Assembly plants with short product runs carry work between manual and automatic stations on pallets. A line builder needs a twin-belt pallet conveyor for such lines. One lane takes pallets out and a second brings them back. Near each end a crossing moves pallets between the lanes, in either direction.

The line builder adds gearmotors, shafts, lifts, stops and legs on site. Crossings must be movable along the track while the line is set up. The track arrives on ordinary pallets and is lifted into place by hand. A worn lane belt must be changed with the track still standing in the line.

| Item | Target or limit |
|---|---|
| Volume | 250 tracks a year |
| Works cost | under 1,800 euro a track, without the line builder's parts |
| Pallet | 240 mm wide, 340 mm long, 1.8 kg empty, payload up to 30 kg |
| Queue held by a stop, belts running | 64 kg on any lane drive (two full pallets) |
| Speed | 6 to 18 m/min |
| Track length | 3.7 to 4.6 m |
| Width, height | at most 800 mm, 130 mm |
| Largest piece delivered | 2.4 m, 25 kg |
| Sag of a rail, legs 1 m apart | at most 1 mm under the queue |
| Lift | sets a pallet 10 mm above the lane belts |
| Drive shaft | 17 mm hexagon, h11, through both belts' drives |
| Motor flange | 47 mm spigot, four M6 on a 43 mm square |
| Legs, stops, sensors | M8 T-bolts for 10 mm slots |
| Surroundings | dry hall, 10 to 40 °C, no lubrication in service |

# The design

**1. What a stopped queue asks of a belt**

The worst case is a queue held by a stop while the belts run on. The belts then rub under the pallets and on their beds. Two full pallets weigh 2 × 31.8 = 63.6 kg. With friction of 0.3 on both faces, the pull is 63.6 × 9.81 × 0.3 × 2 = 374 N, or 187 N a belt with the loads centred.

I choose toothed belts, 25 mm wide, 5 mm pitch, polyurethane with steel cords. Flat belts could pull as much, but two of them creep apart and turn the pallet against its guides. Toothed belts on one shaft stay in step.

Set to 200 N, a belt carries at most 200 + 187 = 387 N on its tight side. A welded belt bears 420 N. That margin is thin, so the queue limit is a real limit. Warmth also uses it up: aluminium rails grow 0.000011 per kelvin more than steel cords. At 200 N for 0.1% of stretch, 15 K adds 0.000011 × 15 × 200,000 = 33 N.

**2. Four complete sections, not two long ones**

One belt could run the whole lane and save half the lane drives. At the 2.4 m delivery limit, though, its rails would have to be joined and its belt threaded on site. I divide each lane into sections of 2000 and 2125 mm, finished in the shop. The track is 4125 mm long.

Each section has its drive at the delivery end, so the drive pulls the loaded run. Where sections meet, the roller axes are 28.6 mm apart, which a 340 mm pallet bridges.

The belts run 210 mm apart, 15 mm inside each pallet edge. The middle stays open for lifts and stops.

**3. One head for lanes and crossings**

A crossing could be a very short lane section, with its own rail and return end. There is room within 800 mm, but it adds parts for little travel. Instead, the drive head carries a roller at each end and serves as a complete crossing unit with a short belt.

The track then holds twelve equal heads, 3,000 a year. That pays for die-casting dies and serves the cost limit; a separate crossing casting would need its own dies for 1,000 a year.

The head is 144 mm long. With a 13 mm mounting block at each end, it sets the gap between the lanes at 170 mm. Crossing belts stand 10 mm above the lane belts, level with a lifted pallet. The lane guides reach at most 7 mm, so the pallet clears them by at least 3 mm.

From the inner rail's far side to the crossing's roller axis is 130 − 58.9 = 71 mm. The pallet's front edge is 120 mm ahead of its centre. With a centred load, it lands before it can tip if the lift's belt ends within 49 mm of the rail.

**4. Pulley, hub and torque**

The 32-tooth pulley has a pitch radius of 32 × 5 / 2π = 25.5 mm. A pair needs 374 × 0.0255 = 9.5 N·m. At 18 m/min it turns at 113 rpm and takes 374 × 0.3 = 112 W, before losses.

The belt's back clears the housing floor by 1.5 mm. Two more teeth would add 1.6 mm and touch it.

The hexagon sizes the bearings. It measures 19.9 mm over its corners, so a 25 mm journal leaves 2.6 mm of steel. Each 6005 bearing sees about (387 + 200) / 2 = 294 N, which is light for it.

The hub is turned C45. The pulley is sintered with its teeth and pressed on, so no teeth are cut.

**5. Small rollers keep the rail shallow**

The nose, rear and return rollers are 18 mm in diameter. Belt makers advise 30 mm. With that size the returning belt would need a chamber floor 35.5 mm below the belt top, and the rail's side slot begins at 34 mm. The rail would have to grow about 12 mm deeper. The sharper bend stays open: the belt maker must approve it before release, and belt life must be tested.

Each roller turns on two sealed needle cups and a hardened 8 mm pin. At most 2 × 420 = 840 N acts on the most heavily loaded one, with warmth counted. The pin bends to 420 × 7.7 / 50.3 = 64 MPa.

**6. Tension without moving the head**

A sliding return end would change the gap at every section joint. Instead, a 30 mm snub roller presses on the belt's back inside the head. Two M4 screws draw its axle up slots in the side plates. Its 12.5 mm of travel takes up about 13 mm of belt, an estimate; setting the longest belt, 4370 mm, to 0.1% stretch needs 4.4 mm.

When a crossing runs in reverse, the snub roller is on the tight side. One blocked pallet gives 200 + 94 = 294 N there, so each screw holds no more than 294 N.

**7. A cartridge that opens sideways**

A one-piece housing would trap an endless crossing belt. I hang pulley and rollers between two side plates, which drop into windows in a lower housing. Four M6 screws hold them and two dowel sleeves locate them. The second plate slides off its bearing by hand, which frees the belt.

Housing and plates are A380 die castings, machined at seats and joints.

**8. Rails and guides**

A track uses 15.1 m of rail, or 3.8 km a year. That justifies an extrusion in 6063-T6 with return chamber, screw cores and three T-slots in one section, 45 × 76 mm. The side skins alone give about 145,000 mm⁴. Half the queue at mid-span sags 314 × 1000³ / (48 × 70,000 × 145,000) = 0.64 mm.

The belt slides on an extruded HDPE guide. The longest is 1782 mm and grows 1782 × 0.000177 × 30 = 9.5 mm more than its rail over 30 K. It is pinned at one end and has 12 mm of room at the other. A finger of the bed carries the belt across that room.

Three cross members of 165 mm hold each pair of rails. Pins in the side slots set the rails level.

**9. Joints tightened from below**

Joining plates in the slots could not pass the heads. Two 6 mm studs in each joining head enter 6.1 mm holes in the next return end, and cone-point screws from below draw them in. The joint only aligns; each section stands on its own legs.

The crossing blocks use the same stud with a hammer nut in the rail slot, so a unit slides until its screws are tightened.

**Making**

- Extruded and sawn: rails, cross members, guides.
- Die-cast and machined: drive housings, side plates, return housings.
- Turned: hubs, rollers, snub axles, studs.
- Moulded: guide ends, cheeks, slide plates, caps, foot plugs.
- Milled or sawn from bar: mounting blocks, clamp plates.
- Bought: belts, sealed bearings, pins, sleeves, screws.
- Cables and air hoses: none in the track; their brackets use the rail slots.

**Assembly and service**

1. Press bearings into rollers and onto hubs; build the cartridges.
2. Pin the guides to the rails; screw on housings and return ends.
3. Lower in the cartridges. Thread and weld the lane belts slack, then tension them to 200 N, less 2.2 N for each kelvin below 25 °C, and fit the cheeks.
4. Join the rails with cross members, with a setting bar through both hubs.
5. On site, butt the sections and lock the studs. Close the two lanes on the crossings, slide these into place and lock them.
6. For a new lane belt, take off the head's cheeks, slacken the take-up, cut the old belt, draw the new one through and weld it in place. Then tension it by the rule in step 3 and refit the cheeks.

**Check against the brief**

- Volume: the processes suit 3,000 heads and 3.8 km of rail a year; the output isn't shown until cycle times and assembly hours are worked out.
- Cost: not costed; parts and labour must be priced against the 1,800 euro before release. The common head, the extrusions and the sintered pulley serve it.
- Pallet guidance: met, with 1.2 mm of total play in the guides and about 1.4 mm at the heads.
- 64 kg queue: not yet shown. With centred loads a belt carries 387 N against 420 N, but 387 + 33 = 420 N once it is 15 K warmer than when it was set; friction and belt stretch must still be measured. Nothing is left for an off-centre load, so a lower setting or a stronger belt must be worked out. Set to 200 N at 10 °C, it would carry about 453 N at 40 °C, so below 25 °C the instructions lower the setting by 0.000011 × 200,000 = 2.2 N per kelvin, to 200 − 15 × 2.2 = 167 N at 10 °C. The stops must enforce the queue limit: six full pallets would ask about 560 N a belt.
- Speed: to be tested with the line's gearmotors.
- Track length: met, 4125 mm, between 3.7 and 4.6 m.
- Width and height: met, 705 mm of 800 mm over the castings and 117 mm of 130 mm to the crossing guides.
- Delivered piece: met, 2138 mm of 2400 mm with studs and an estimated 17 kg of 25 kg; it lies on two 1200 mm pallets end to end.
- Sag: met, 0.64 mm of 1 mm.
- Lift height: met, with at least 3 mm over the guides.
- Shaft, flange and slots: met; the hub bore is 17.2 mm across flats, the spigot's seat 47 mm with four M6 on a 43 mm square, the slots 10.2 mm wide.
- Movable, reversible crossings: met by layout, as the units slide in the inner rails' slots and a reversed belt carries 294 N, below even a welded belt's 420 N; reversing is to be tested.
- Temperature: met for the guides, 9.5 mm of growth in 12 mm of room; for the belts, it hangs on the setting rule and the measurements above.
- No lubrication: met; the bearings are sealed and greased for life.
- Belt change in place: met by layout, as step 6 leaves rails, joints and legs in place; time to be tested.
- Belt life on 18 mm rollers: not shown, the main weak spot, to be tested; if the belt maker refuses 18 mm, 30 mm rollers and a deeper rail must be drawn.
- Returning belt: under its own weight it sags 0.59 × 1.98² / (8 × 200) = 1.4 mm, or 1.7 mm at 167 N, with 1.1 mm of room. It will brush the chamber floor, most of all when a queue slackens this run. The rail needs a deeper chamber or a slide strip there, which isn't in the model yet; wear is to be tested.

design.py (build123d, millimetres) builds the pieces and their assembly, and ends with product, the parts list, where each made piece names the folder of its shop programs. Its other words: bodies: what moves as one, the first standing still; joins: how the copies of a body hold; joints: a tree, each at 0 in the pose drawn; lifts_off: kept on by its weight, or free to be pulled out; flexible: thin and springy; couples: gears, screws, belts and cables; order: each copy with the way it comes from, and how far; show: about six seconds of the product at work; stands: false if it is held, hung or bolted down; mounted: what a wall, door or bench holds; comes_out: pulls right out; prop: only held or worked on; part_of: the larger machine; carries: the load of its use; yearly: how many are made in a year; spec: the ratings, loads, sizes and flows of such a product; tools: tool points with their payload. Part 1 of 2:

FILE: design.py
"""Twin-belt pallet conveyor: two lanes of two sections each, and two crossings of two transverse units.

Twelve belts, each with the same head. The track is drawn as bare axes: gearmotors, hexagonal
shafts, lifts, legs and controls are fitted when it is built into its line.
Heads, rails and belts are drawn with X along the belt, Y across it and Z = 0 at the belt's top.
"""
import functools
import math

from build123d import *


# Layout
BELT_Z = 100                    # belt top over the undersides of the heads
PALLET_W, PALLET_L, PALLET_PLAY = 240, 340, 1.2
TRACK = PALLET_W - 30           # belt centres of one lane
LANE_GAP = 170                  # between the inner rails
SHORT, LONG = 2000, 2125        # sections, nose to return end
CROSSING_Y, CROSSING_TRACK = 306, PALLET_L - 30
CROSSING_RISE = 10              # a lifted pallet passes over the lane's high guide
MEMBER_AT_HEAD, MEMBER_MID, MEMBER_AT_RETURN = 176, 1100, 160

# Belt, 25 T5 (DIN 7721), and its wheels
BELT_W, BELT_T, PITCH = 25, 2.2, 5
TOOTH_H, TOOTH_ROOT, TOOTH_TIP = 1.2, 2.65, 1.8
CORD = 0.425                    # pitch line over the tooth root
TEETH, PULLEY_W = 32, 27
PITCH_R = TEETH * PITCH / (2 * math.pi)
PULLEY_R = PITCH_R - CORD
GROOVE_DEPTH, GROOVE_TOP, GROOVE_ROOT = 1.4, 3, 1.7
HUB_Z, HUB_D, HUB_L, HUB_HEX, HUB_MOUTH = -69, 25.01, 59, 17.2, 20    # k5 journals; 0.2 to 0.3 of play on a 17 h11 hexagonal shaft (EN 10278)
PULLEY_BORE, HUB_SEAT, COLLAR_D, HUB_EDGE = 30, 30.05, 31.6, 0.6
RELIEF_D, RELIEF_W = 24.4, 1.5  # run-out for the grinding wheel
ROLLER_D, ROLLER_L, ROLLER_EDGE = 18, 27.2, 0.4
ROLLER_X, ROLLER_Z = 58.9, -BELT_T - ROLLER_D / 2
PIN_D, PIN_L, PIN_EDGE = 8, 40, 0.8                  # h6, the needles' raceway
PIN_SLIP, PIN_PRESS = 8.02, 7.97                     # its holes; only the far wall of a return housing grips it
NEEDLE_D, NEEDLE_L, ROLLER_BORE = 12, 12, 11.98      # HK0812-2RS and its seat
WASHER_D, WASHER_T, WASHER_DEPTH = 15, 1.5, 1.1      # thrust washer and its recess in the roller's end
BEARING_BORE, BEARING_D, BEARING_W = 25, 47, 12      # 6005-2RS
CLIP_D, CLIP_T, CLIP_GROOVE = 49.5, 1.75, 1.85       # DIN 472, 47 x 1.75

# Take-up: two screws under the cheeks draw the snub roller's axle up its slots
SNUB_D, SNUB_X = 30, 29                              # the least idler on the back of a steel-cord T5 belt
SNUB_TRAVEL = (-39, -26.5)                           # 13 mm of belt; every belt is slack at the lower end
LANE_SNUB_Z, CROSSING_SNUB_Z = -29.5, -35.5          # as set: 0.1% of stretch, 200 N
SNUB_BEARING_BORE, SNUB_BEARING_D, SNUB_BEARING_W = 10, 22, 6    # 6900-2RS
SNUB_SEAT, SNUB_SEAT_Y, SNUB_LAND = 21.98, 7.3, 19.5             # N7 seats of the outer rings
AXLE_D, AXLE_L, AXLE_COLLAR, AXLE_EDGE = 9.99, 48, 12.5, 0.5     # g6 in the inner rings
AXLE_FLATS, AXLE_FLAT_Y = 8, 14
GUIDE_SLOT_W, GUIDE_SLOT_R, GUIDE_SLOT_Y = AXLE_FLATS + 0.2, 3, AXLE_L / 2 + 0.4
GUIDE_SLOT_L, GUIDE_SLOT_Z = SNUB_TRAVEL[1] - SNUB_TRAVEL[0] + 10.6, sum(SNUB_TRAVEL) / 2
TAKE_UP_Y, TAKE_UP_SEAT, TAKE_UP_BORE, TAKE_UP_HOLE = 19.5, -10.7, 7.5, 4.5    # M4

# Locating parts
SLEEVE_D, SLEEVE_BORE, SLEEVE_L, SLEEVE_SEAT = 7.97, 6.4, 8, 8    # dowel sleeve round an M6 screw, and its H7 seat
SLEEVE_SHORT = 2.5                                   # of it lie in a drive or return housing, the rest in the rail or side plate
SHORT_SEAT, LONG_SEAT = SLEEVE_SHORT + 0.2, SLEEVE_L - SLEEVE_SHORT + 0.5
MEMBER_PIN_D, MEMBER_PIN_L, MEMBER_PIN_SEAT, MEMBER_PIN_DEPTH = 10, 16, 9.97, 12    # keys a cross member into the rail's slot
STUD_D, STUD_L, STUD_HOLE, STUD_THREAD_L, STUD_KEY = 6, 12.5, 6.1, 7, 2.5           # locking stud, M5
STUD_RELIEF_D, STUD_RELIEF_W, STUD_EDGE = 3.8, 1.3, 0.5
GROOVE_D, GROOVE_W = 3.6, 1.5                        # floor of its vee groove
LOCK_AT, LOCK_TIP, LOCK_RESERVE, LOCK_L = 8.5, 1.25, 0.3, 8    # cone-point M5: axis from the stud's shoulder, flat of its tip, gap to the floor, length
GROOVE_AT = LOCK_AT + LOCK_TIP / 2 - LOCK_RESERVE - GROOVE_W / 2    # the cone bears on the outer flank, and so draws the stud in
LEAD_IN = 0.3

# Head
HEAD_L, HEAD_W = 144, 68
BEVEL_L, BEVEL_W = 13, 11.5
PLATE_TOP, SPLIT_Z, HEAD_BOTTOM = -6.2, -24, -BELT_Z
PLATE_IN = 14.2                 # inner face of a side plate
TONGUE_X, TONGUE_KNEE, TONGUE_FOOT_X, TONGUE_FOOT = 39.2, -81, 24, -96.2
TONGUE_ROOT_R = 3
SEAT_Y = 16.5                   # inner face of a hub bearing
SHOULDER_L = 2 * SEAT_Y         # of the hub
CLIP_Y = SEAT_Y + BEARING_W
FLANGE = 43                     # square of the four M6 holes for a gearmotor flange
PIN_END = PIN_L / 2 + 0.6
BOLT_X, BOLT_Y, BOLT_SEAT, BOLT_BORE = 52, 27, -12.7, 10.6
CHEEK_SCREW_X, CHEEK_SCREW_Y, CHEEK_TAP = 35.5, 25, 13.2
NOSE_STEP_X, NOSE_STEP_Y = 67, 17.5
REBATE_X, REBATE_Y, REBATE_DEPTH = 23, 17.8, 2.1     # for the slide plate
TOP_CORE = (27.5, 27.8)                              # lightens the side plate behind a take-up screw
WALL, DECK, STOCK = 3.5, 4, 0.4
CAST_EDGE = 0.6                 # bevel along the tops of housing and side plate
WINDOW_PLAY, WINDOW_DRAFT, WINDOW_BEVEL = 0.4, 1.2, 2.5
OUTER_DRAFT, INNER_DRAFT, POCKET_DRAFT = 0.6, 1.1, 2.4
FOOT_WALL = 3
END_WALL_X = 67.2               # inside of the end wall, under the deck
BELT_WAY = 15                   # half width of the opening in the deck
POST_D, POST_BOTTOM = 13, -40
CORE_Z = (-30, -58)             # the rail's two screw cores
END_HOLE_Y, END_HOLE_Z = 16, (-46, -70)              # M5: screws above, locking studs below
RIB_X, RIB_W, RIB_BOTTOM, RIB_DRAFT, RIB_TOP = 64, 8.4, -75, 1.2, -29    # ribs that carry those threads, cut back under the belt
FOOT_NOTCH = ((31, 3), (10.5, 14))                   # width, height
DIMPLE_Y, DIMPLE_Z, DIMPLE_D, DIMPLE_DEPTH = 7.5, -90, 6, 2

# Cheeks
LOW_TOP, HIGH_TOP, LIP_TOP = -2, 7, -1.2
CHANNEL = BELT_W / 2 + 0.5
HIGH_IN = (PALLET_W + PALLET_PLAY - TRACK) / 2       # guides the pallet's side
FLARE_X, FLARE = 50, 2.2
CHEEK_WALL, CHEEK_HOLE, MOULD_DRAFT = 2.4, 11, 1
LABEL = (42, 10, 3, 0.6)                             # length, width, corner, depth
CAP_D, CAP_T, CAP_SKIRT = 51, 3, 3.3
CHEEK_SEAM_Z, CHEEK_STEP = 0, 0.2                    # seam round the high cheek
MARKS, MARK_D, MARK_DEPTH = ((26, 20), (43.5, 30.3), (62.5, 20.5)), 4.6, 0.15    # round marks on the low cheek
SQUEEZE = 0.35                                       # of the soft cap, each side
PLUG_H, PLUG_WALL, PLUG_TAB = 5, 1.8, (2.4, 5.4)
PLUG_PLAY, PLUG_RIB, PLUG_SQUEEZE = 0.3, 1.6, 0.15   # only its six ribs touch the housing
PLUG_SIDE_RIB_X = 49.5
PLUG_GRIP = (16, 2, 10)                              # pull tab: length, thickness, height
SLIDE_L, SLIDE_T = 96, 2.5

# Rail and cross member, with 10 mm slots for M8 T-bolts
RAIL_W, RAIL_TOP, RAIL_BOTTOM, RAIL_WALL = 45, -4, -80, 2
SLOT_Z = sum(CORE_Z) / 2
SLOT_W, SLOT_LIP, SLOT_ROOM, SLOT_DEPTH = 10.2, 4, 20, 12.5
MOUTH, CHAMBER_FLOOR = 15.5, -23.5                   # return chamber
CORE_D, CORE_TAP = 5, 23
MEMBER_W, MEMBER_H, MEMBER_L, MEMBER_SLOT_DEPTH = 60, 45, TRACK - RAIL_W, 13.5
MEMBER_CORE = 8.5
NOTCH_FROM, NOTCH_L, NOTCH_DEPTH = 25, 33, 18
CLAMP_T, CLAMP_W, CLAMP_HOLE = 8, 18, 8.5
T_BOLT_Y = MEMBER_W / 2 - 8.5
HAMMER_L, HAMMER_W = 19.4, 9.8                       # heads of T-bolts and hammer nuts; 21.7 over their stop corners

# Belt guide
GUIDE_END_L, GUIDE_W, GUIDE_END_W, GUIDE_TOP = 78, 41, 42.6, 5
BED_BOTTOM, LEG_IN, LEG_OUT, BARB, LEG_BOTTOM = -4.8, 13.2, 15.3, 16.5, -8.4
GUIDE_WALL = 3
GUIDE_SEAM = 0.4                # a guide end grows so much each way with heat and damp
GUIDE_ROOM = 12                 # at a guide's free end; it grows 9.5 more than its rail over 30 K
GUIDE_FROM = GUIDE_END_L + 2 * GUIDE_SEAM            # rail's end to the guide's anchored end
ANCHOR_D, ANCHOR_L, ANCHOR_Y, ANCHOR_TOP = 3, 5, 18, -1.4    # black spring pins, sunk through the low lip into the rail
ANCHOR_AT = (20, 50)                                 # from that end of the guide
FINGER_W, FINGER_L, FINGER_ROOT, FINGER_PLAY = 12, 24, 3, 0.3    # the bed runs on into each guide end, and carries the belt over that room
RAMP_L, RAMP_H = 4, 0.5         # leads the belt's teeth onto a guide end

# Return end
RETURN_L, RETURN_ROLLER_X = 30, 14.5
RETURN_TOP_W, RETURN_FRONT_TOP, RETURN_WALL = 43.4, -1.5, 3
WAIST, WAIST_Z = 20, (-33, -48)
RETURN_NOTCH_W, RETURN_NOTCH_TOP, RETURN_GAP_W = 11, -66, 10
RETURN_OVAL = (13.3, -39.5, 9, 23)                       # y, z, width, height
RETURN_DRAFT, RETURN_POCKET_DRAFT = 0.9, 1.9
RETURN_CORNER, RETURN_EDGE = 2, 1                    # lower corners, and the front wall's top edge
RETURN_SEAT, RETURN_POCKET = RETURN_L - 6.5, 17
RETURN_CHEEK_L, RETURN_SCREW_PITCH, RETURN_SCREW_Y, RETURN_TAP = 29, 18, 18.95, 7.5
RETURN_SCREW_SEAT = -4.5
RETURN_PIN_END = -19.3
RETURN_DIMPLE = (7.5, -69, 5, 3)                     # y, z, diameter, depth

# Mounting block of a transverse unit
BLOCK_T, BLOCK_W, BLOCK_Z = (LANE_GAP - HEAD_L) / 2, 43, (-28, -75)
BLOCK_SLOT_Z = SLOT_Z - CROSSING_RISE
KEYWAY_W, KEYWAY_DEPTH = 6, 7
KEYWAY_END = 11                 # the keyways end so far from the stud
BLOCK_KEY_W, BLOCK_KEY_H, BLOCK_RELIEF_W, BLOCK_RELIEF_DEPTH = 10, 1.5, 8, 1.2
BLOCK_BORE, BLOCK_BORE_DEPTH = 9, 5.5                # for the unit screws, from the rail's side
NUT_NECK = 2                                         # of a hammer nut, between the slot's lips
BLOCK_STUD_X = BLOCK_T + SLOT_LIP - NUT_NECK         # shoulder of the stud in that nut

TOTAL = SHORT + LONG
LANE_X = (LANE_GAP + RAIL_W + TRACK) / 2
SIDES = (1, -1)
BASE = (Align.CENTER, Align.CENTER, Align.MIN)
TOP = (Align.CENTER, Align.CENTER, Align.MAX)
FLANGE_HOLES = [(a * FLANGE / 2, HUB_Z + b * FLANGE / 2) for a in SIDES for b in SIDES]
PIN_HOLES = [(a * ROLLER_X, ROLLER_Z) for a in SIDES]
SCREW_HOLES, STUD_HOLES = ([(a * END_HOLE_Y, z) for a in SIDES] for z in END_HOLE_Z)
END_HOLES = SCREW_HOLES + STUD_HOLES
RETURN_SCREWS = [RETURN_L / 2 + a * RETURN_SCREW_PITCH / 2 for a in SIDES]


def tan(degrees):
    return math.tan(math.radians(degrees))


def rail_length(section):
    return section - HEAD_L - RETURN_L


def guide_length(section):
    """Without its fingers."""
    return rail_length(section) - 2 * GUIDE_END_L - 3 * GUIDE_SEAM - GUIDE_ROOM


def from_anchor(section, x):
    """A place along the rail. A short guide is anchored at its head, a long one at its return end."""
    return rail_length(section) - x if section == LONG else x


def guide_ends(section):
    """Their middles, along the rail."""
    return [GUIDE_SEAM + GUIDE_END_L / 2, rail_length(section) - GUIDE_SEAM - GUIDE_END_L / 2]


def anchors(section):
    """Along the rail: a pin for each guide end, and two for the guide."""
    return [*guide_ends(section), *(from_anchor(section, GUIDE_FROM + x) for x in ANCHOR_AT)]


def guide_holes(section):
    """At both ends, since the same guide lies either way round."""
    return [(side * (guide_length(section) / 2 - x), -ANCHOR_Y) for side in SIDES for x in ANCHOR_AT]


def both_sides(half):
    """A symmetric outline from its right half."""
    return [*half, *((-u, v) for u, v in reversed(half) if u)]


def outline(points, radius=0):
    """A flat face through the points, with rounded corners."""
    turning = sum(a[0] * b[1] - a[1] * b[0] for a, b in zip(points, [*points[1:], points[0]]))
    face = Face(Wire.make_polygon(points if turning > 0 else points[::-1]))
    return face.fillet_2d(radius, face.vertices()) if radius else face


def across(y):
    """The X-Z plane at y; its normal is -Y."""
    return Plane.XZ.offset(-y)


def aim(point, direction):
    """A place at the point, with its z axis along the direction."""
    return Plane(origin=point, z_dir=direction).location


def reamed_seat(d, depth, point=True):
    """A reamed hole below Z = 0 with a lead-in; it ends in the drill's point, or flat."""
    profile = [(0, 0), (d / 2 + LEAD_IN, 0), (d / 2, -LEAD_IN), (d / 2, -depth), (0, -depth - point * d / 2 * tan(31))]
    return Solid.revolve(Plane.XZ * outline(profile), 360, Axis.Z)


def head_plan(half_l, half_w):
    """The head from above: a rectangle with bevelled corners."""
    corner = [(half_l - BEVEL_L, half_w), (half_l, half_w - BEVEL_W)]
    return both_sides([*corner, *((x, -y) for x, y in reversed(corner))])


def t_slot(depth):
    """A 10 mm slot that opens at v = 0 and reaches to v = depth."""
    return both_sides([(SLOT_W / 2 + 1, -1), (SLOT_W / 2 + 1, 0.8), (SLOT_W / 2, 0.8), (SLOT_W / 2, SLOT_LIP), (SLOT_ROOM / 2, SLOT_LIP),
                       (SLOT_ROOM / 2, SLOT_LIP + 5.2), (6, depth)])


# ---------------------------------------------------------------- rails and cross members

@functools.cache
def rail_section():
    """Return chamber on top, two screw cores, a slot in each side and one below."""
    half, skin = RAIL_W / 2, RAIL_W / 2 - RAIL_WALL
    chamber = both_sides([(MOUTH, 0), (MOUTH, RAIL_TOP - RAIL_WALL), (skin, RAIL_TOP - RAIL_WALL), (skin, CHAMBER_FLOOR)])
    upper = [(5.5, -25.5), (skin, -25.5), (skin, -32), (12.4, -32), (8.8, -36), (5.5, -33)]
    lower = [(5.5, -55), (8.8, -52), (12.4, -56), (skin, -56), (skin, -78), (12, -78), (12, -70), (7, -65.5), (2.5, -65.5), (2.5, -62.9), (5.5, -60.9)]
    middle = both_sides([(3, -35.5), (8, -39.5), (8, -48.5), (3, -52.5)])
    with BuildSketch() as section:
        with Locations((0, (RAIL_TOP + RAIL_BOTTOM) / 2)):
            RectangleRounded(RAIL_W, RAIL_TOP - RAIL_BOTTOM, 1.5)
        add(outline(chamber, 0.6), mode=Mode.SUBTRACT)
        with Locations(Location((half, SLOT_Z), 90), Location((-half, SLOT_Z), -90), (0, RAIL_BOTTOM)):
            add(outline(t_slot(SLOT_DEPTH)), mode=Mode.SUBTRACT)
        add([outline([(side * y, z) for y, z in void], 1) for void in (upper, lower) for side in SIDES], mode=Mode.SUBTRACT)
        add(outline(middle, 1), mode=Mode.SUBTRACT)
        with Locations(*((0, z) for z in CORE_Z)):
            Circle(CORE_D / 2, mode=Mode.SUBTRACT)
    return section.sketch


def rail(section):
    length = rail_length(section)
    with BuildPart() as piece:
        extrude(Plane.YZ * rail_section(), length, dir=(1, 0, 0))
        with Locations(*(aim((x, 0, z), (way, 0, 0)) for x, way in ((0, -1), (length, 1)) for z in CORE_Z)):
            Cylinder(3, CORE_TAP, align=TOP, mode=Mode.SUBTRACT)    # M6
            add(reamed_seat(SLEEVE_SEAT, LONG_SEAT), mode=Mode.SUBTRACT)
        with Locations(*((x, side * ANCHOR_Y, RAIL_TOP) for x in anchors(section) for side in SIDES)):
            Hole(ANCHOR_D / 2, RAIL_WALL + 1)
    return piece.part


def make_short_rail():
    return rail(SHORT)


def make_long_rail():
    return rail(LONG)


@functools.cache
def member_section():
    """45 x 60 with four slots."""
    void = [(12.5, 20.3), (27.8, 20.3), (27.8, 12.2), (20, 12.2), (14.2, 7), (14.2, 1.2), (8, 1.2), (7.2, 7.8), (12.5, 12.4)]
    with BuildSketch() as section:
        RectangleRounded(MEMBER_W, MEMBER_H, 2.5)
        with Locations(Location((MEMBER_W / 2, 0), 90), Location((-MEMBER_W / 2, 0), -90)):
            add(outline(t_slot(MEMBER_SLOT_DEPTH)), mode=Mode.SUBTRACT)
        with Locations(Location((0, MEMBER_H / 2), 180), (0, -MEMBER_H / 2)):
            add(outline(t_slot(SLOT_DEPTH)), mode=Mode.SUBTRACT)
        add([outline([(a * y, b * z) for y, z in void], 1) for a in SIDES for b in SIDES], mode=Mode.SUBTRACT)
        Circle(MEMBER_CORE / 2, mode=Mode.SUBTRACT)
    return section.sketch


def make_cross_member():
    """Each notch takes the clamp plate and nut of a T-bolt that lies in the side slot; each end takes a pin."""
    with BuildPart() as piece:
        extrude(Plane.YZ * member_section(), MEMBER_L / 2, both=True)
        with Locations(*((side * (MEMBER_L / 2 - NOTCH_FROM - NOTCH_L / 2), MEMBER_W / 2, 0) for side in SIDES)):
            Box(NOTCH_L, 2 * NOTCH_DEPTH, MEMBER_H, mode=Mode.SUBTRACT)
        with Locations(*(aim((side * MEMBER_L / 2, 0, 0), (side, 0, 0)) for side in SIDES)):
            add(reamed_seat(MEMBER_PIN_SEAT, MEMBER_PIN_DEPTH), mode=Mode.SUBTRACT)
    return piece.part


def make_clamp_plate():
    with BuildPart() as piece:
        Box(CLAMP_T, CLAMP_W, MEMBER_H)
        with Locations(Plane.YZ):
            Hole(CLAMP_HOLE / 2)
    return piece.part


# ---------------------------------------------------------------- belt guides

def guide_outline(half_w, high_side):
    """Bed, low lip and two barbed legs that hook under the rail's lips; high_side runs from the foot's edge to the top."""
    under_lip = RAIL_TOP - RAIL_WALL - 0.2
    leg = [(LEG_IN, BED_BOTTOM), (LEG_IN + 0.2, LEG_BOTTOM), (BARB - 0.6, LEG_BOTTOM), (BARB, under_lip - 0.8), (BARB, under_lip),
           (LEG_OUT, under_lip), (LEG_OUT, RAIL_TOP), (half_w, RAIL_TOP)]
    bed = [(HIGH_IN, LIP_TOP), (CHANNEL + 0.2, LIP_TOP), (CHANNEL, -BELT_T), (-CHANNEL, -BELT_T), (-CHANNEL - 0.2, LIP_TOP), (-half_w + 0.2, LIP_TOP)]
    return [*((-y, z) for y, z in reversed(leg)), *leg, *high_side, *bed]


GUIDE_OUTLINE = guide_outline(GUIDE_W / 2, [(GUIDE_W / 2, LIP_TOP - 0.8), (HIGH_IN + GUIDE_WALL, LIP_TOP + 1), (HIGH_IN + GUIDE_WALL, GUIDE_TOP - 0.5),
                                            (HIGH_IN + GUIDE_WALL - 0.5, GUIDE_TOP), (HIGH_IN + 0.5, GUIDE_TOP), (HIGH_IN, GUIDE_TOP - 0.5)])


def fingers(body, length, width):
    """A round finger at each end of a body of that length, blended into it."""
    with BuildSketch() as plan:
        Rectangle(body, 2 * CHANNEL)
        SlotOverall(body + 2 * length, width)
        fillet([v for v in plan.vertices() if abs(abs(v.X) - body / 2) < 0.01 and abs(v.Y) < width], FINGER_ROOT)
    return plan.sketch


def guide(section):
    with BuildPart() as piece:
        extrude(Plane.YZ * outline(GUIDE_OUTLINE), guide_length(section) / 2, both=True)
        with BuildSketch(Plane.XY.offset(BED_BOTTOM)):
            add(fingers(guide_length(section), FINGER_L, FINGER_W))
        extrude(amount=-BELT_T - BED_BOTTOM)
        with Locations(*((x, y, LIP_TOP) for x, y in guide_holes(section))):
            Hole(ANCHOR_D / 2, LIP_TOP - RAIL_TOP)
    return piece.part


def make_short_guide():
    return guide(SHORT)


def make_long_guide():
    return guide(LONG)


def make_guide_end():
    """Leads the pallet from the cheeks into the guide. Its high side is scooped out between two end posts."""
    half_l, half_w = GUIDE_END_L / 2, GUIDE_END_W / 2
    foot = [(half_w - 0.1, LIP_TOP)]
    back, front = HIGH_IN + GUIDE_WALL + 0.2, HIGH_IN
    wall = both_sides([(half_l - 14, front), (half_l, front + 1.5), (half_l, half_w - 0.3), (half_l - 2.5, half_w - 0.3), (half_l - 7, back)])
    with BuildPart() as piece:
        extrude(Plane.YZ * outline(guide_outline(half_w, foot)), half_l, both=True)
        extrude(Plane.XY.offset(LIP_TOP) * outline(wall), HIGH_TOP - LIP_TOP, taper=MOULD_DRAFT)
        for side in SIDES:    # lead-in for the belt
            flare = [(side * (half_l - 12), -CHANNEL), (side * half_l, -CHANNEL), (side * half_l, -CHANNEL - FLARE)]
            extrude(Plane.XY.offset(-BELT_T) * outline(flare), 2, mode=Mode.SUBTRACT)
            ramp = [(side * (half_l - RAMP_L), -BELT_T), (side * half_l, -BELT_T), (side * half_l, -BELT_T - RAMP_H)]
            extrude(Plane.XZ * outline(ramp), CHANNEL - 0.2, both=True, mode=Mode.SUBTRACT)
        with BuildSketch():    # either end takes the guide's finger
            with Locations(*((side * (half_l + FINGER_L), 0) for side in SIDES)):
                add(fingers(2 * FINGER_L, FINGER_L + FINGER_PLAY, FINGER_W + 2 * FINGER_PLAY))
        extrude(amount=LEG_BOTTOM, mode=Mode.SUBTRACT)
        with Locations((0, -ANCHOR_Y, LIP_TOP)):
            Hole(ANCHOR_D / 2 + 0.1, LIP_TOP - RAIL_TOP)
    return piece.part


# ---------------------------------------------------------------- head

def window_outline():
    """The seat for the side plates' tongues, right across the housing."""
    knee = TONGUE_X + WINDOW_PLAY
    top = knee + (SPLIT_Z - WINDOW_BEVEL - TONGUE_KNEE) * tan(WINDOW_DRAFT)
    foot = TONGUE_FOOT - 0.3
    return both_sides([(top + WINDOW_BEVEL + 2, SPLIT_Z + 2), (top, SPLIT_Z - WINDOW_BEVEL), (knee, TONGUE_KNEE), (knee + foot - TONGUE_KNEE, foot)])


def end_wall_x(z):
    """Inside of the housing's end wall, where the screw heads bear."""
    return END_WALL_X + (SPLIT_Z - DECK - z) * tan(OUTER_DRAFT)


def housing_foot():
    """Half length and half width of the casting at its lower edge."""
    lean = (SPLIT_Z - HEAD_BOTTOM) * tan(OUTER_DRAFT)
    return HEAD_L / 2 + 0.3 + lean, HEAD_W / 2 + lean


@functools.cache
def drive_housing_casting():
    """Two hollow ends, open below, joined by a trough under the pulley. The inside is."""
    height, room_h = SPLIT_Z - HEAD_BOTTOM, SPLIT_Z - DECK - HEAD_BOTTOM
    half_l, half_w = housing_foot()
    floor = Plane.XY.offset(HEAD_BOTTOM)
    knee = TONGUE_X + WINDOW_PLAY
    trough = both_sides([(knee + 0.1, TONGUE_KNEE + 5), (knee - 0.1, TONGUE_KNEE - 5), (knee - 0.1 + HEAD_BOTTOM - TONGUE_KNEE + 5, HEAD_BOTTOM)])
    with BuildPart() as room:
        extrude(floor * outline(head_plan(half_l - 1, half_w - FOOT_WALL)), room_h, taper=INNER_DRAFT)
        with BuildSketch(Plane.XY.offset(SPLIT_Z - DECK)):
            Rectangle(HEAD_L, 2 * BELT_WAY + 0.5)
        extrude(amount=DECK + 1, taper=3)
        extrude(floor * outline(both_sides([(end_wall_x(HEAD_BOTTOM), HEAD_W), (end_wall_x(HEAD_BOTTOM), -HEAD_W)])), height + 2, taper=OUTER_DRAFT, mode=Mode.INTERSECT)
        extrude(Plane.XZ * outline(trough), HEAD_W, both=True, mode=Mode.SUBTRACT)
        with Locations(*((a * BOLT_X, b * BOLT_Y, POST_BOTTOM) for a in SIDES for b in SIDES)):
            Cone(POST_D / 2 - 0.6, POST_D / 2, SPLIT_Z - DECK - POST_BOTTOM, align=BASE, mode=Mode.SUBTRACT)
        with BuildSketch(Plane.XY.offset(RIB_BOTTOM)):
            with GridLocations(HEAD_L, 2 * END_HOLE_Y, 2, 2):
                RectangleRounded(HEAD_L - 2 * RIB_X, RIB_W, 2)
        extrude(amount=SPLIT_Z + 2 - RIB_BOTTOM, taper=-RIB_DRAFT, mode=Mode.SUBTRACT)
    with BuildPart() as casting:
        extrude(floor * outline(head_plan(half_l, half_w)), height + STOCK, taper=OUTER_DRAFT)
        chamfer(casting.edges().group_by(Axis.Z)[-1], CAST_EDGE + STOCK)
        extrude(Plane.XZ * outline(window_outline()), HEAD_W, both=True, mode=Mode.SUBTRACT)
        add(room.part, mode=Mode.SUBTRACT)
        with Locations(*((a * BOLT_X, b * BOLT_Y, SPLIT_Z + STOCK) for a in SIDES for b in SIDES)):
            Cone(1.6, 2.35, 14, align=TOP, mode=Mode.SUBTRACT)    # cored lead of the M6 hole
    return casting.part


def make_drive_housing():
    """Either end takes a mounting block or the studs of a section joint; the +X end takes the rail, on two sleeves."""
    with BuildPart() as piece:
        add(drive_housing_casting())
        with Locations((0, 0, SPLIT_Z)):
            Box(HEAD_L, 2 * HEAD_W, BELT_Z, align=TOP, mode=Mode.INTERSECT)
            with GridLocations(2 * BOLT_X, 2 * BOLT_Y, 2, 2):
                Cylinder(3, SPLIT_Z - POST_BOTTOM, align=TOP, mode=Mode.SUBTRACT)    # M6
            with Locations(*((side * BOLT_X, side * BOLT_Y) for side in SIDES)):
                add(reamed_seat(SLEEVE_SEAT, SHORT_SEAT, point=False), mode=Mode.SUBTRACT)
        with BuildSketch(Plane.XY.offset(RIB_TOP)):
            RectangleRounded(2 * END_WALL_X - 0.4, 2 * BELT_WAY - 0.4, 2.5)
        extrude(amount=SPLIT_Z - RIB_TOP, mode=Mode.SUBTRACT)
        with Locations(*(aim((HEAD_L / 2, 0, z), (1, 0, 0)) for z in CORE_Z)):
            add(reamed_seat(SLEEVE_SEAT, SHORT_SEAT, point=False), mode=Mode.SUBTRACT)
        for side in SIDES:
            with Locations(*(aim((side * HEAD_L / 2, y, z), (side, 0, 0)) for y, z in END_HOLES)):
                CounterSinkHole(2.5, 2.5 + LEAD_IN, HEAD_L / 2 - RIB_X + 1.5, 90)    # M5
            with BuildSketch(Plane.YZ.offset(side * HEAD_L / 2)):
                with Locations(*((0, z) for z in CORE_Z)):
                    Circle(3.3)
                with Locations((0, HEAD_BOTTOM)):
                    for width, height in FOOT_NOTCH:
                        RectangleRounded(width, 2 * height, 2.5)
            extrude(amount=6, both=True, mode=Mode.SUBTRACT)
            with BuildSketch(Plane.YZ.offset(side * HEAD_L / 2)):
                with Locations((0, DIMPLE_Z)):
                    SlotCenterToCenter(2 * DIMPLE_Y, DIMPLE_D)
            extrude(amount=DIMPLE_DEPTH, both=True, mode=Mode.SUBTRACT)
    return piece.part


def make_foot_plug():
    """Keeps fingers from the belt in an open end of the housing. It holds by six ribs on its thin rim, and comes out by its pull tab;
    its lip stops on the trough and its tab in the notch."""
    seat = HEAD_BOTTOM + FOOT_NOTCH[1][1]
    bottom, trough_x = seat - PLUG_WALL, TONGUE_X + WINDOW_PLAY - 0.1
    half_l, half_w = housing_foot()
    tab_l, tab_w = PLUG_TAB
    grip_l, grip_t, grip_h = PLUG_GRIP
    side_y, end_x = half_w - FOOT_WALL - (seat - HEAD_BOTTOM) * tan(INNER_DRAFT), end_wall_x(seat)

    def plan(inner_x, inset):
        side, end, bevel_x = side_y - inset, end_x - inset, half_l - 1 - BEVEL_L - 1 - inset / 2
        half = [(inner_x, side), (bevel_x, side), (end, side - (end - bevel_x) * BEVEL_W / BEVEL_L)]
        return outline([*half, *((x, -y) for x, y in reversed(half))], 0.6)

    trough = [(trough_x - 5, seat - 5), (trough_x + PLUG_PLAY, seat + PLUG_PLAY), (trough_x + PLUG_PLAY + 0.2, seat + PLUG_H + 1), (trough_x - 5, seat + PLUG_H + 1)]
    sunk = PLUG_RIB / 2 - PLUG_SQUEEZE
    ribs = [(x, side * y) for x, y in ((trough_x + sunk, END_HOLE_Y), (end_x - sunk, END_HOLE_Y), (PLUG_SIDE_RIB_X, side_y - sunk)) for side in SIDES]
    floor = Plane.XY.offset(bottom)
    with BuildPart() as piece:
        extrude(floor * plan(trough_x - 0.9, PLUG_PLAY), PLUG_WALL + PLUG_H, taper=INNER_DRAFT)
        extrude(Plane.XZ * outline(trough), HEAD_W, both=True, mode=Mode.SUBTRACT)
        extrude(Plane.XY.offset(seat + PLUG_H) * plan(trough_x + PLUG_PLAY + PLUG_WALL, PLUG_PLAY + PLUG_WALL), -PLUG_H, taper=MOULD_DRAFT, mode=Mode.SUBTRACT)
        with Locations(*((x, y, bottom) for x, y in ribs)):
            Cone(PLUG_RIB / 2 + 0.03, PLUG_RIB / 2 - 0.07, PLUG_WALL + PLUG_H - 1, align=BASE)
        with BuildSketch(floor):
            with Locations((end_x, 0)):
                RectangleRounded(2 * tab_l, tab_w, 0.6)
        extrude(amount=PLUG_WALL, taper=MOULD_DRAFT)
        with BuildSketch(floor):
            with Locations(((trough_x + end_x) / 2, 0)):
                RectangleRounded(grip_l, grip_t, 0.6)
        extrude(amount=-grip_h, taper=MOULD_DRAFT)
    return piece.part


def plate_outline(grow=0):
    """A band along the top, and a tongue that carries the bearing."""
    slant = grow * tan(22.5)
    return both_sides([(HEAD_L / 2 + grow, PLATE_TOP + grow), (HEAD_L / 2 + grow, SPLIT_Z - grow), (TONGUE_X + grow, SPLIT_Z - grow),
                       (TONGUE_X + grow, TONGUE_KNEE - slant), (TONGUE_FOOT_X + slant, TONGUE_FOOT - grow)])


def rounded_plate_outline(grow=0):
    face = outline(plate_outline(grow))
    return face.fillet_2d(TONGUE_ROOT_R, [v for v in face.vertices() if abs(v.Y - SPLIT_Z + grow) < 0.01 and abs(v.X) < BOLT_X])


@functools.cache
def side_plate_casting():
    """Pocketed from the inner face."""
    thick = HEAD_W / 2 - PLATE_IN
    inner = Plane(origin=(0, PLATE_IN, 0), x_dir=(-1, 0, 0), z_dir=(0, 1, 0))
    deep = thick - WALL
    middle = both_sides([(22, -10.5), (22, -41.5), (18, -42), (15, -46), (7, -42.3)])
    pockets = [    # outline, depth, draft
        ([(27.3, -47.6), (35.9, -47.6), (35.9, -79.5), (28, -87), (26.5, -85), (27.7, -76), (27.7, -62), (25, -55), (27.3, -51.5)], deep, POCKET_DRAFT),
        ([(34.5, -10.5), (52.5, -10.5), (52.5, -17.3), (59, -17.3), (59, -21.3), (34.5, -21.3)], 5.2, 4.3),
        ([(39.5, -10.5), (44.6, -10.5), (44.6, -15), (46.7, -15), (46.7, -21.3), (39.5, -21.3)], deep, POCKET_DRAFT),
        ([(57.5, -17.1), (66.5, -17.1), (66.5, -21.3), (57.5, -21.3)], 11.5, 3),
        ([(65, -9.5), (69.2, -9.5), (69.2, -20.8), (65, -20.8)], 7, 3.6)]
    with BuildPart() as casting:
        extrude(inner * rounded_plate_outline(0.3 + thick * tan(1.2)), thick, taper=1.2)
        for side in SIDES:
            bevel = [(side * (HEAD_L / 2 - BEVEL_L), HEAD_W / 2), (side * (HEAD_L / 2 + BEVEL_L), HEAD_W / 2), (side * (HEAD_L / 2 + BEVEL_L), HEAD_W / 2 - 2 * BEVEL_W)]
            extrude(outline(bevel), -BELT_Z, mode=Mode.SUBTRACT)
        chamfer([edge for edge in casting.edges() if edge.center().Z > PLATE_TOP and edge.center().Y > CHEEK_SCREW_Y], CAST_EDGE + 0.3)
        for side in SIDES:
            for corners, depth, draft in pockets:
                extrude(inner * outline([(side * x, z) for x, z in corners], 1), depth, taper=draft, mode=Mode.SUBTRACT)
            with BuildSketch(inner):
                with Locations((side * SNUB_X, GUIDE_SLOT_Z)):
                    RectangleRounded(GUIDE_SLOT_W - 2 * STOCK, GUIDE_SLOT_L - 2 * STOCK, GUIDE_SLOT_R - STOCK)
            extrude(amount=deep, taper=POCKET_DRAFT, mode=Mode.SUBTRACT)
        extrude(inner * outline(middle, 1), deep, taper=POCKET_DRAFT, mode=Mode.SUBTRACT)
        with Locations(aim((0, HEAD_W / 2, HUB_Z), (0, 1, 0))):
            Cone(BEARING_D / 2 - 1.2, BEARING_D / 2 - 0.4, thick, align=TOP, mode=Mode.SUBTRACT)
        with Locations(*(aim((x, HEAD_W / 2, z), (0, 1, 0)) for x, z in FLANGE_HOLES)):
            Cone(1.6, 2.35, 16, align=TOP, mode=Mode.SUBTRACT)
        with Locations(*(aim((x, PLATE_IN, z), (0, -1, 0)) for x, z in PIN_HOLES)):
            Cone(PIN_D / 2 - 0.9, PIN_D / 2 - 0.4, 6, align=TOP, mode=Mode.SUBTRACT)
        with Locations(*((side * BOLT_X, BOLT_Y, PLATE_TOP + 1) for side in SIDES)):
            Cone(BOLT_BORE / 2 - 0.9, BOLT_BORE / 2 - 0.4, PLATE_TOP - BOLT_SEAT + 0.6, align=TOP, mode=Mode.SUBTRACT)
            Cone(2.3, 3.1, 16.5, align=TOP, mode=Mode.SUBTRACT)
        with Locations(*((side * CHEEK_SCREW_X, CHEEK_SCREW_Y, PLATE_TOP + 1) for side in SIDES)):
            Cone(1.35, 2, 14.5, align=TOP, mode=Mode.SUBTRACT)
        with Locations(*((side * SNUB_X, TAKE_UP_Y, PLATE_TOP + 1) for side in SIDES)):
            Cone(TAKE_UP_BORE / 2 - 0.85, TAKE_UP_BORE / 2 - 0.4, PLATE_TOP - TAKE_UP_SEAT + 0.6, align=TOP, mode=Mode.SUBTRACT)
            Cone(1.35, 2.05, 13.5, align=TOP, mode=Mode.SUBTRACT)
        with Locations(*((side * TOP_CORE[0], TOP_CORE[1], PLATE_TOP + 1) for side in SIDES)):
            Cone(2.2, 2.9, 13, align=TOP, mode=Mode.SUBTRACT)
    return casting.part


def make_side_plate():
    """One plate serves both sides, so it has a take-up slot toward each end. Its seat is bored through: it slides off its bearing by hand."""
    thick = HEAD_W / 2 - PLATE_IN
    with BuildPart() as piece:
        add(side_plate_casting())
        extrude(Plane.XZ * rounded_plate_outline(), HEAD_W, both=True, mode=Mode.INTERSECT)
        with Locations(aim((0, HEAD_W / 2, HUB_Z), (0, 1, 0)), aim((0, PLATE_IN, HUB_Z), (0, -1, 0))):    # H7 seat of the 6005
            CounterSinkHole(BEARING_D / 2, BEARING_D / 2 + 0.5, thick, 90)
        with Locations(aim((0, CLIP_Y, HUB_Z), (0, 1, 0))):
            Cylinder(CLIP_D / 2, CLIP_GROOVE, align=BASE, mode=Mode.SUBTRACT)
        with Locations(*(aim((x, HEAD_W / 2, z), (0, 1, 0)) for x, z in FLANGE_HOLES)):
            CounterSinkHole(3, 3.6, thick, 90)    # M6
        with Locations(*(aim((x, PLATE_IN, z), (0, -1, 0)) for x, z in PIN_HOLES)):
            add(reamed_seat(PIN_SLIP, PIN_END - PLATE_IN, point=False), mode=Mode.SUBTRACT)
        with BuildSketch(across(GUIDE_SLOT_Y)):
            with Locations(*((side * SNUB_X, GUIDE_SLOT_Z) for side in SIDES)):
                RectangleRounded(GUIDE_SLOT_W, GUIDE_SLOT_L, GUIDE_SLOT_R)
        extrude(amount=GUIDE_SLOT_Y, mode=Mode.SUBTRACT)
        with Locations(*((side * SNUB_X, TAKE_UP_Y, PLATE_TOP) for side in SIDES)):
            CounterBoreHole(TAKE_UP_HOLE / 2, TAKE_UP_BORE / 2, PLATE_TOP - TAKE_UP_SEAT, PLATE_TOP - SPLIT_Z)
        with Locations(*((side * BOLT_X, BOLT_Y, PLATE_TOP) for side in SIDES)):
            CounterBoreHole(3.3, BOLT_BORE / 2, PLATE_TOP - BOLT_SEAT, PLATE_TOP - SPLIT_Z)
        with Locations(aim((BOLT_X, BOLT_Y, SPLIT_Z), (0, 0, -1))):
            add(reamed_seat(SLEEVE_SEAT, LONG_SEAT), mode=Mode.SUBTRACT)
        with Locations(*((side * CHEEK_SCREW_X, CHEEK_SCREW_Y, PLATE_TOP) for side in SIDES)):
            Hole(2.5, CHEEK_TAP)    # M5
        with BuildSketch(Plane.XY.offset(PLATE_TOP)):
            RectangleRounded(2 * REBATE_X, 2 * REBATE_Y, 3)
        extrude(amount=-REBATE_DEPTH, mode=Mode.SUBTRACT)
        with Locations(*((side * HEAD_L / 2, 0, SPLIT_Z) for side in SIDES)):
            Box(HEAD_L - 2 * NOSE_STEP_X, 2 * NOSE_STEP_Y, BELT_Z, mode=Mode.SUBTRACT)
    return piece.part


@functools.cache
def pulley_teeth():
    """T5 gaps, with 25 degree flanks."""
    root = PULLEY_R - GROOVE_DEPTH
    with BuildSketch() as teeth:
        Circle(PULLEY_R)
        with PolarLocations(0, TEETH):
            add(outline([(root, -GROOVE_ROOT / 2), (PULLEY_R, -GROOVE_TOP / 2), (PULLEY_R, GROOVE_TOP / 2), (root, GROOVE_ROOT / 2)]), mode=Mode.SUBTRACT)
    return teeth.sketch


def make_drive_pulley():
    """A toothed ring that is pressed onto the hub; along Z."""
    with BuildPart() as piece:
        extrude(pulley_teeth(), PULLEY_W / 2, both=True)
        with Locations(*(aim((0, 0, side * PULLEY_W / 2), (0, 0, side)) for side in SIDES)):
            CounterSinkHole(PULLEY_BORE / 2, PULLEY_BORE / 2 + HUB_EDGE, PULLEY_W / 2, 90)
    return piece.part


def make_drive_hub():
    """Two journals, and between them the pulley's seat and its collar; along Z."""
    journal, end, shoulder, seat = HUB_D / 2, HUB_L / 2, SHOULDER_L / 2, HUB_SEAT / 2
    stub = [(0, end), (journal - HUB_EDGE, end), (journal, end - HUB_EDGE), (journal, shoulder + RELIEF_W), (RELIEF_D / 2, shoulder + RELIEF_W), (RELIEF_D / 2, shoulder)]
    middle = [(seat - HUB_EDGE, shoulder), (seat, shoulder - HUB_EDGE), (seat, -PULLEY_W / 2), (COLLAR_D / 2, -PULLEY_W / 2), (COLLAR_D / 2, -shoulder)]
    with BuildPart() as piece:
        revolve(Plane.XZ * outline([*stub, *middle, *((r, -z) for r, z in reversed(stub))]), Axis.Z)
        with BuildSketch():
            RegularPolygon(HUB_HEX / 2, 6, major_radius=False)
        extrude(amount=HUB_L, both=True, mode=Mode.SUBTRACT)
        with Locations(*(aim((0, 0, side * end), (0, 0, side)) for side in SIDES)):
            Cone(HUB_MOUTH / 2 - 2, HUB_MOUTH / 2, 2, align=TOP, mode=Mode.SUBTRACT)
    return piece.part


def make_roller():
    """Nose, rear and return rollers are alike; along Z. A needle cup is pressed in from each end, flush with the washer's recess."""
    with BuildPart() as piece:
        Cylinder(ROLLER_D / 2, ROLLER_L)
        chamfer(piece.edges().filter_by(GeomType.CIRCLE), ROLLER_EDGE)
        with Locations(*(aim((0, 0, side * ROLLER_L / 2), (0, 0, side)) for side in SIDES)):
            CounterBoreHole(ROLLER_BORE / 2, WASHER_D / 2 + 0.05, WASHER_DEPTH, ROLLER_L)
            with Locations((0, 0, -WASHER_DEPTH)):
                Cone(ROLLER_BORE / 2, ROLLER_BORE / 2 + ROLLER_EDGE, ROLLER_EDGE, align=TOP, mode=Mode.SUBTRACT)
    return piece.part


def make_snub_roller():
    """Runs on the belt's back, on two ball bearings; along Z."""
    with BuildPart() as piece:
        Cylinder(SNUB_D / 2, ROLLER_L)
        chamfer(piece.edges().filter_by(GeomType.CIRCLE), ROLLER_EDGE)
        with Locations(*(aim((0, 0, side * ROLLER_L / 2), (0, 0, side)) for side in SIDES)):
            CounterBoreHole(SNUB_LAND / 2, SNUB_SEAT / 2, ROLLER_L / 2 - SNUB_SEAT_Y, ROLLER_L)
            Cone(SNUB_SEAT / 2, SNUB_SEAT / 2 + ROLLER_EDGE, ROLLER_EDGE, align=TOP, mode=Mode.SUBTRACT)
    return piece.part


def make_snub_axle():
    """Along Z. The flats run in the side plates' slots and keep the threads for the take-up screws upright."""
    with BuildPart() as piece:
        Cylinder(AXLE_D / 2, AXLE_L)
        chamfer(piece.edges().filter_by(GeomType.CIRCLE), AXLE_EDGE)
        Cylinder(AXLE_COLLAR / 2, 2 * SNUB_SEAT_Y)
        with Locations(*((a * (AXLE_FLATS + AXLE_D) / 2, 0, b * AXLE_L / 2) for a in SIDES for b in SIDES)):
            Box(AXLE_D, AXLE_D, AXLE_L - 2 * AXLE_FLAT_Y, mode=Mode.SUBTRACT)
        with Locations(*(aim((0, 0, side * TAKE_UP_Y), (0, 1, 0)) for side in SIDES)):
            Hole(2)    # M4
    return piece.part


def make_locking_stud():
    """Along Z, with its shoulder at 0 and its M5 thread below. It is a dowel, and a cone-point screw in its groove draws it in."""
    body, floor, flank = STUD_D / 2, GROOVE_D / 2, (STUD_D - GROOVE_D) / 2
    low, high = GROOVE_AT - GROOVE_W / 2, GROOVE_AT + GROOVE_W / 2
    profile = [(0, -STUD_THREAD_L), (2.5 - STUD_EDGE, -STUD_THREAD_L), (2.5, STUD_EDGE - STUD_THREAD_L), (2.5, -STUD_RELIEF_W), (STUD_RELIEF_D / 2, -STUD_RELIEF_W),
               (STUD_RELIEF_D / 2, 0), (body, 0), (body, low - flank), (floor, low), (floor, high), (body, high + flank), (body, STUD_L - STUD_EDGE),
               (body - STUD_EDGE, STUD_L), (0, STUD_L)]
    with BuildPart() as piece:
        revolve(Plane.XZ * outline(profile), Axis.Z)
        with BuildSketch(Plane.XY.offset(STUD_L)):
            RegularPolygon(STUD_KEY / 2, 6, major_radius=False)
        extrude(amount=-2, mode=Mode.SUBTRACT)
        with Locations((0, 0, STUD_L)):
            Hole(STUD_KEY / 2 - 0.025, STUD_KEY)    # chip room of the broach
    return piece.part


def make_slide_plate():
    """Carries the belt between the top rollers; its wings lie in the side plates' rebates."""
    bottom, half_w = PLATE_TOP - REBATE_DEPTH, CHANNEL - 0.2
    with BuildPart() as piece:
        with BuildSketch(Plane.XY.offset(bottom)):
            RectangleRounded(SLIDE_L, 2 * half_w, 2)
        extrude(amount=-BELT_T - bottom, taper=MOULD_DRAFT)
        chamfer(piece.edges().group_by(Axis.Z)[-1], 0.6)
        with BuildSketch(Plane.XY.offset(bottom)):
            RectangleRounded(2 * REBATE_X - 0.5, 2 * REBATE_Y - 0.5, 3)
        extrude(amount=REBATE_DEPTH - 0.1, taper=MOULD_DRAFT)
        with BuildSketch(Plane.XY.offset(bottom)):
            with GridLocations(23.2, 1, 4, 1):
                RectangleRounded(21.6, 2 * (half_w - SLIDE_T), 1.5)
        extrude(amount=-BELT_T - SLIDE_T - bottom, taper=MOULD_DRAFT, mode=Mode.SUBTRACT)
    return piece.part


def cheek(edge, top, roof):
    """A guide cheek on the +Y side with that inner edge, cored from below to a roof of that thickness."""
    half_l, half_w, height = HEAD_L / 2, HEAD_W / 2, top - PLATE_TOP
    seat = Plane.XY.offset(PLATE_TOP)
    plan = both_sides([(half_l - BEVEL_L, half_w), (half_l, half_w - BEVEL_W), *edge])
    near, far = HIGH_IN + CHEEK_WALL, half_w - CHEEK_WALL
    hollow = both_sides([(half_l - BEVEL_L - 1, far), (half_l - CHEEK_WALL, half_w - BEVEL_W - 1), (half_l - CHEEK_WALL, near + FLARE), (FLARE_X, near)])
    bolts = [(side * BOLT_X, BOLT_Y) for side in SIDES]
    screws = [(side * CHEEK_SCREW_X, CHEEK_SCREW_Y) for side in SIDES]
    lean = height * tan(MOULD_DRAFT)
    with BuildPart() as room:
        extrude(seat * outline(hollow, 0.8), height - roof, taper=MOULD_DRAFT)
        with Locations(seat):
            with Locations(*bolts):
                Cone(CHEEK_HOLE / 2 + 1.8, CHEEK_HOLE / 2 + 1.8 + lean, height, align=BASE, mode=Mode.SUBTRACT)
            with Locations(*screws):
                Cone(4.8, 4.8 + lean, height, align=BASE, mode=Mode.SUBTRACT)
        with Locations(*((x, y, top) for x, y in screws)):
            Cone(4.6, 8.6, 4.5, align=TOP, mode=Mode.SUBTRACT)
    with BuildPart() as piece:
        extrude(seat * outline(plan, 0.8), height, taper=MOULD_DRAFT)
        add(room.part, mode=Mode.SUBTRACT)
        with Locations(Plane.XY.offset(top)):
            with Locations(*bolts):
                Cone(CHEEK_HOLE / 2 - lean, CHEEK_HOLE / 2, height, align=TOP, mode=Mode.SUBTRACT)
            with Locations(*screws):
                Cone(2.65, 2.65 + lean, height, align=TOP, mode=Mode.SUBTRACT)
                Cone(2.5, 5.6, 3.1, align=TOP, mode=Mode.SUBTRACT)    # ISO 10642 M5
    return piece.part

def make_high_cheek():
    length, width, corner, depth = LABEL
    seam = HEAD_W / 2 - (CHEEK_SEAM_Z - PLATE_TOP) * tan(MOULD_DRAFT) - CHEEK_STEP
    beyond_seam = both_sides([(HEAD_L / 2 + BEVEL_L, HEAD_W), (HEAD_L / 2 + BEVEL_L, seam - 2 * BEVEL_W), (HEAD_L / 2 - BEVEL_L, seam)])
    with BuildPart() as piece:
        add(cheek([(HEAD_L / 2, HIGH_IN + FLARE), (FLARE_X, HIGH_IN)], HIGH_TOP, 2.8))
        with BuildSketch(Plane.XY.offset(HIGH_TOP)):
            with Locations((0, CHEEK_SCREW_Y)):
                RectangleRounded(length, width, corner)
        extrude(amount=-depth, mode=Mode.SUBTRACT)
        extrude(Plane.XY.offset(CHEEK_SEAM_Z) * outline(beyond_seam), HIGH_TOP + 1, taper=-MOULD_DRAFT, mode=Mode.SUBTRACT)
    return piece.part


def make_low_cheek():
    """The pallet passes over it; a small lip guides the belt."""
    with BuildPart() as piece:
        add(cheek([(HEAD_L / 2, HIGH_IN + 0.8), (FLARE_X, HIGH_IN), (FLARE_X - 5, CHANNEL)], LOW_TOP, 2.6))
        with BuildSketch(Plane.XY.offset(LOW_TOP)):
            with Locations((0, CHANNEL + 1.1)):
                Rectangle(2 * (FLARE_X - 5), 1.8)
        extrude(amount=LIP_TOP - LOW_TOP, taper=10)
        with Locations(*((side * x, y, LOW_TOP) for x, y in MARKS for side in SIDES)):
            Hole(MARK_D / 2, MARK_DEPTH)
    return piece.part


def make_hub_cap():
    """Its bead grips in the mouth of an unused bearing seat; along Z, with the plate's face at 0."""
    rim, plug, bead = CAP_D / 2, BEARING_D / 2 + 0.04, BEARING_D / 2 + SQUEEZE
    profile = [(0, CAP_T - 0.5), (rim - 5, CAP_T - 0.5), (rim - 4.5, CAP_T), (rim - 0.8, CAP_T), (rim - 0.05, CAP_T - 0.8), (rim, 0), (plug, 0), (plug, 2.1 - CAP_SKIRT),
               (bead, 1.5 - CAP_SKIRT), (bead, 1 - CAP_SKIRT), (plug - 0.4, -CAP_SKIRT), (plug - 1.8, -CAP_SKIRT), (plug - 2, 0.5), (0, 0.5)]
    with BuildPart() as piece:
        revolve(Plane.XZ * outline(profile), Axis.Z)
    return piece.part


# ---------------------------------------------------------------- return end

def return_roller_room():
    """Open toward the rail and to the top."""
    deep = RETURN_L - RETURN_WALL
    lean = deep * tan(RETURN_POCKET_DRAFT)
    plan = both_sides([(PLATE_IN + lean, -1), (PLATE_IN, deep)])
    side_view = [(0, 5), (0, CHAMBER_FLOOR - 0.7), (deep - 5, CHAMBER_FLOOR), (deep, CHAMBER_FLOOR + 2.5), (deep, 5)]
    with BuildPart() as roller_room:
        extrude(outline([(x, y) for y, x in plan]), BELT_Z, both=True)
        extrude(Plane.XZ * outline(side_view), RAIL_W, both=True, mode=Mode.INTERSECT)
    return roller_room.part


@functools.cache
def return_housing_casting():
    """From the rail's end (X = 0) outward. Its waist and notch leave the rail's slots open."""
    upper, lower, notch = RETURN_TOP_W / 2 + 0.2, RAIL_W / 2, RETURN_NOTCH_W / 2
    top = PLATE_TOP + 0.3 + RETURN_L * tan(RETURN_DRAFT)
    body = both_sides([(PLATE_IN - 0.4, RETURN_FRONT_TOP + 0.4), (PLATE_IN - 0.3, top), (upper, top), (upper, WAIST_Z[0]), (WAIST, WAIST_Z[0] - 1), (WAIST, WAIST_Z[1] + 1),
                       (lower, WAIST_Z[1]), (lower, RAIL_BOTTOM), (notch, RAIL_BOTTOM), (notch, RETURN_NOTCH_TOP - 3), (notch - 3, RETURN_NOTCH_TOP)])
    deep = RETURN_L - RETURN_WALL
    oval_y, oval_z, oval_w, oval_h = RETURN_OVAL
    back = Plane.YZ
    front = Plane(origin=(RETURN_L, 0, 0), x_dir=(0, -1, 0), z_dir=(-1, 0, 0))
    with BuildPart() as casting:
        extrude(back * outline(body), RETURN_L, taper=RETURN_DRAFT)
        fillet([edge for edge in casting.edges() if edge.center().Z < RAIL_BOTTOM + 1 and abs(edge.center().Y) > WAIST], RETURN_CORNER)
        chamfer(casting.faces().sort_by(Axis.X)[-1].edges().sort_by(Axis.Z)[-1], RETURN_EDGE)
        add(return_roller_room(), mode=Mode.SUBTRACT)
        for side in SIDES:
            with BuildSketch(front):
                with Locations((side * oval_y, oval_z)):
                    RectangleRounded(oval_w, oval_h, oval_w / 2 - 0.5)
            extrude(amount=deep, taper=RETURN_POCKET_DRAFT, mode=Mode.SUBTRACT)
            extrude(back * outline([(side * y, z) for y, z in ((5.8, -53.5), (19.8, -53.5), (19.8, -77.3), (8.2, -77.3), (8.2, -67), (5.8, -64.5))], 1.2), RETURN_POCKET, taper=2.5, mode=Mode.SUBTRACT)
            extrude(back.offset(RETURN_POCKET) * outline([(side * y, z) for y, z in ((8, -54.3), (19, -54.3), (19, -65), (11.7, -65), (11.7, -76.5), (9, -76.5), (9, -62))], 1), deep - 1.5 - RETURN_POCKET, taper=3.2, mode=Mode.SUBTRACT)
        with BuildSketch(front):
            with Locations((0, SLOT_Z)):
                RectangleRounded(10.5, 13.5, 1.5)
        extrude(amount=deep, taper=RETURN_POCKET_DRAFT, mode=Mode.SUBTRACT)
        with Locations(*(aim((RETURN_L, 0, z), (1, 0, 0)) for z in CORE_Z)):
            Cone(4.5, 4.9, RETURN_L - RETURN_SEAT - STOCK, align=TOP, mode=Mode.SUBTRACT)
            Cone(2.3, 3.2, deep, align=TOP, mode=Mode.SUBTRACT)
        with Locations(*(aim((RETURN_L, y, z), (1, 0, 0)) for y, z in STUD_HOLES)):
            Cone(STUD_HOLE / 2 - 1, STUD_HOLE / 2 - 0.4, 11, align=TOP, mode=Mode.SUBTRACT)
    return casting.part


def make_return_housing():
    dimple_y, dimple_z, dimple_d, dimple_depth = RETURN_DIMPLE
    with BuildPart() as piece:
        add(return_housing_casting())
        with Locations(*((RETURN_L / 2, side * (PLATE_IN - 0.2 + 5), PLATE_TOP) for side in SIDES)):
            Box(RETURN_L + 2, 10, 10, align=BASE, mode=Mode.SUBTRACT)    # seats of the cheeks
        with Locations(*((x, side * RETURN_SCREW_Y, PLATE_TOP) for x in RETURN_SCREWS for side in SIDES)):
            Hole(1.25, RETURN_TAP)    # M2.5
        with Locations(aim((RETURN_ROLLER_X, RETURN_PIN_END, ROLLER_Z), (0, 1, 0))):
            Cylinder(PIN_PRESS / 2, RAIL_W, align=BASE, mode=Mode.SUBTRACT)
        with Locations(aim((RETURN_ROLLER_X, RETURN_TOP_W / 2, ROLLER_Z), (0, 1, 0))):    # the pin slips through this wall
            add(reamed_seat(PIN_SLIP, RETURN_TOP_W / 2, point=False), mode=Mode.SUBTRACT)
        with Locations(*(aim((0, 0, z), (-1, 0, 0)) for z in CORE_Z)):
            add(reamed_seat(SLEEVE_SEAT, SHORT_SEAT, point=False), mode=Mode.SUBTRACT)
        with Locations(*(aim((RETURN_L, 0, z), (1, 0, 0)) for z in CORE_Z)):
            CounterBoreHole(3.3, BOLT_BORE / 2, RETURN_L - RETURN_SEAT, RETURN_L)
        with Locations((RETURN_L, 0, CORE_Z[1])):    # the lower counterbore opens into the notch
            Box(2 * (RETURN_L - RETURN_SEAT), RETURN_GAP_W, RAIL_W, align=TOP, mode=Mode.SUBTRACT)
        with Locations(*(aim((RETURN_L, y, z), (1, 0, 0)) for y, z in STUD_HOLES)):    # for the studs in the next section's head
            add(reamed_seat(STUD_HOLE, RETURN_L - RETURN_POCKET + 0.5, point=False), mode=Mode.SUBTRACT)
        with Locations(*((RETURN_L - LOCK_AT, y, z) for y, z in STUD_HOLES)):
            Cylinder(2.5, RAIL_W, align=TOP, mode=Mode.SUBTRACT)    # M5 from below, for the joint screws
        with Locations(*(aim((RETURN_L, side * dimple_y, dimple_z), (1, 0, 0)) for side in SIDES)):
            Hole(dimple_d / 2, dimple_depth)
    return piece.part


def return_cheek(top):
    """On the +Y side, centred on X = 0."""
    height, inner, outer = top - PLATE_TOP, HIGH_IN, 2 * RETURN_SCREW_Y - HIGH_IN
    deep = top - RETURN_SCREW_SEAT
    with BuildPart() as piece:
        with BuildSketch(Plane.XY.offset(PLATE_TOP)):
            with Locations((0, (inner + outer) / 2)):
                RectangleRounded(RETURN_CHEEK_L, outer - inner, 0.8)
        extrude(amount=height, taper=0.6)
        with BuildSketch(Plane.XY.offset(PLATE_TOP)):
            with Locations((0, (inner + outer) / 2)):
                RectangleRounded(RETURN_SCREW_PITCH - 8.5, 3, 1)    # cored out
        extrude(amount=height - 2, taper=MOULD_DRAFT, mode=Mode.SUBTRACT)
        with Locations(*((side * RETURN_SCREW_PITCH / 2, RETURN_SCREW_Y, top) for side in SIDES)):
            Cone(2.35, 2.35 + deep * tan(0.6), deep, align=TOP, mode=Mode.SUBTRACT)
            Hole(1.4, height)
    return piece.part


def make_high_return_cheek():
    return return_cheek(HIGH_TOP)


def make_low_return_cheek():
    return return_cheek(LOW_TOP)
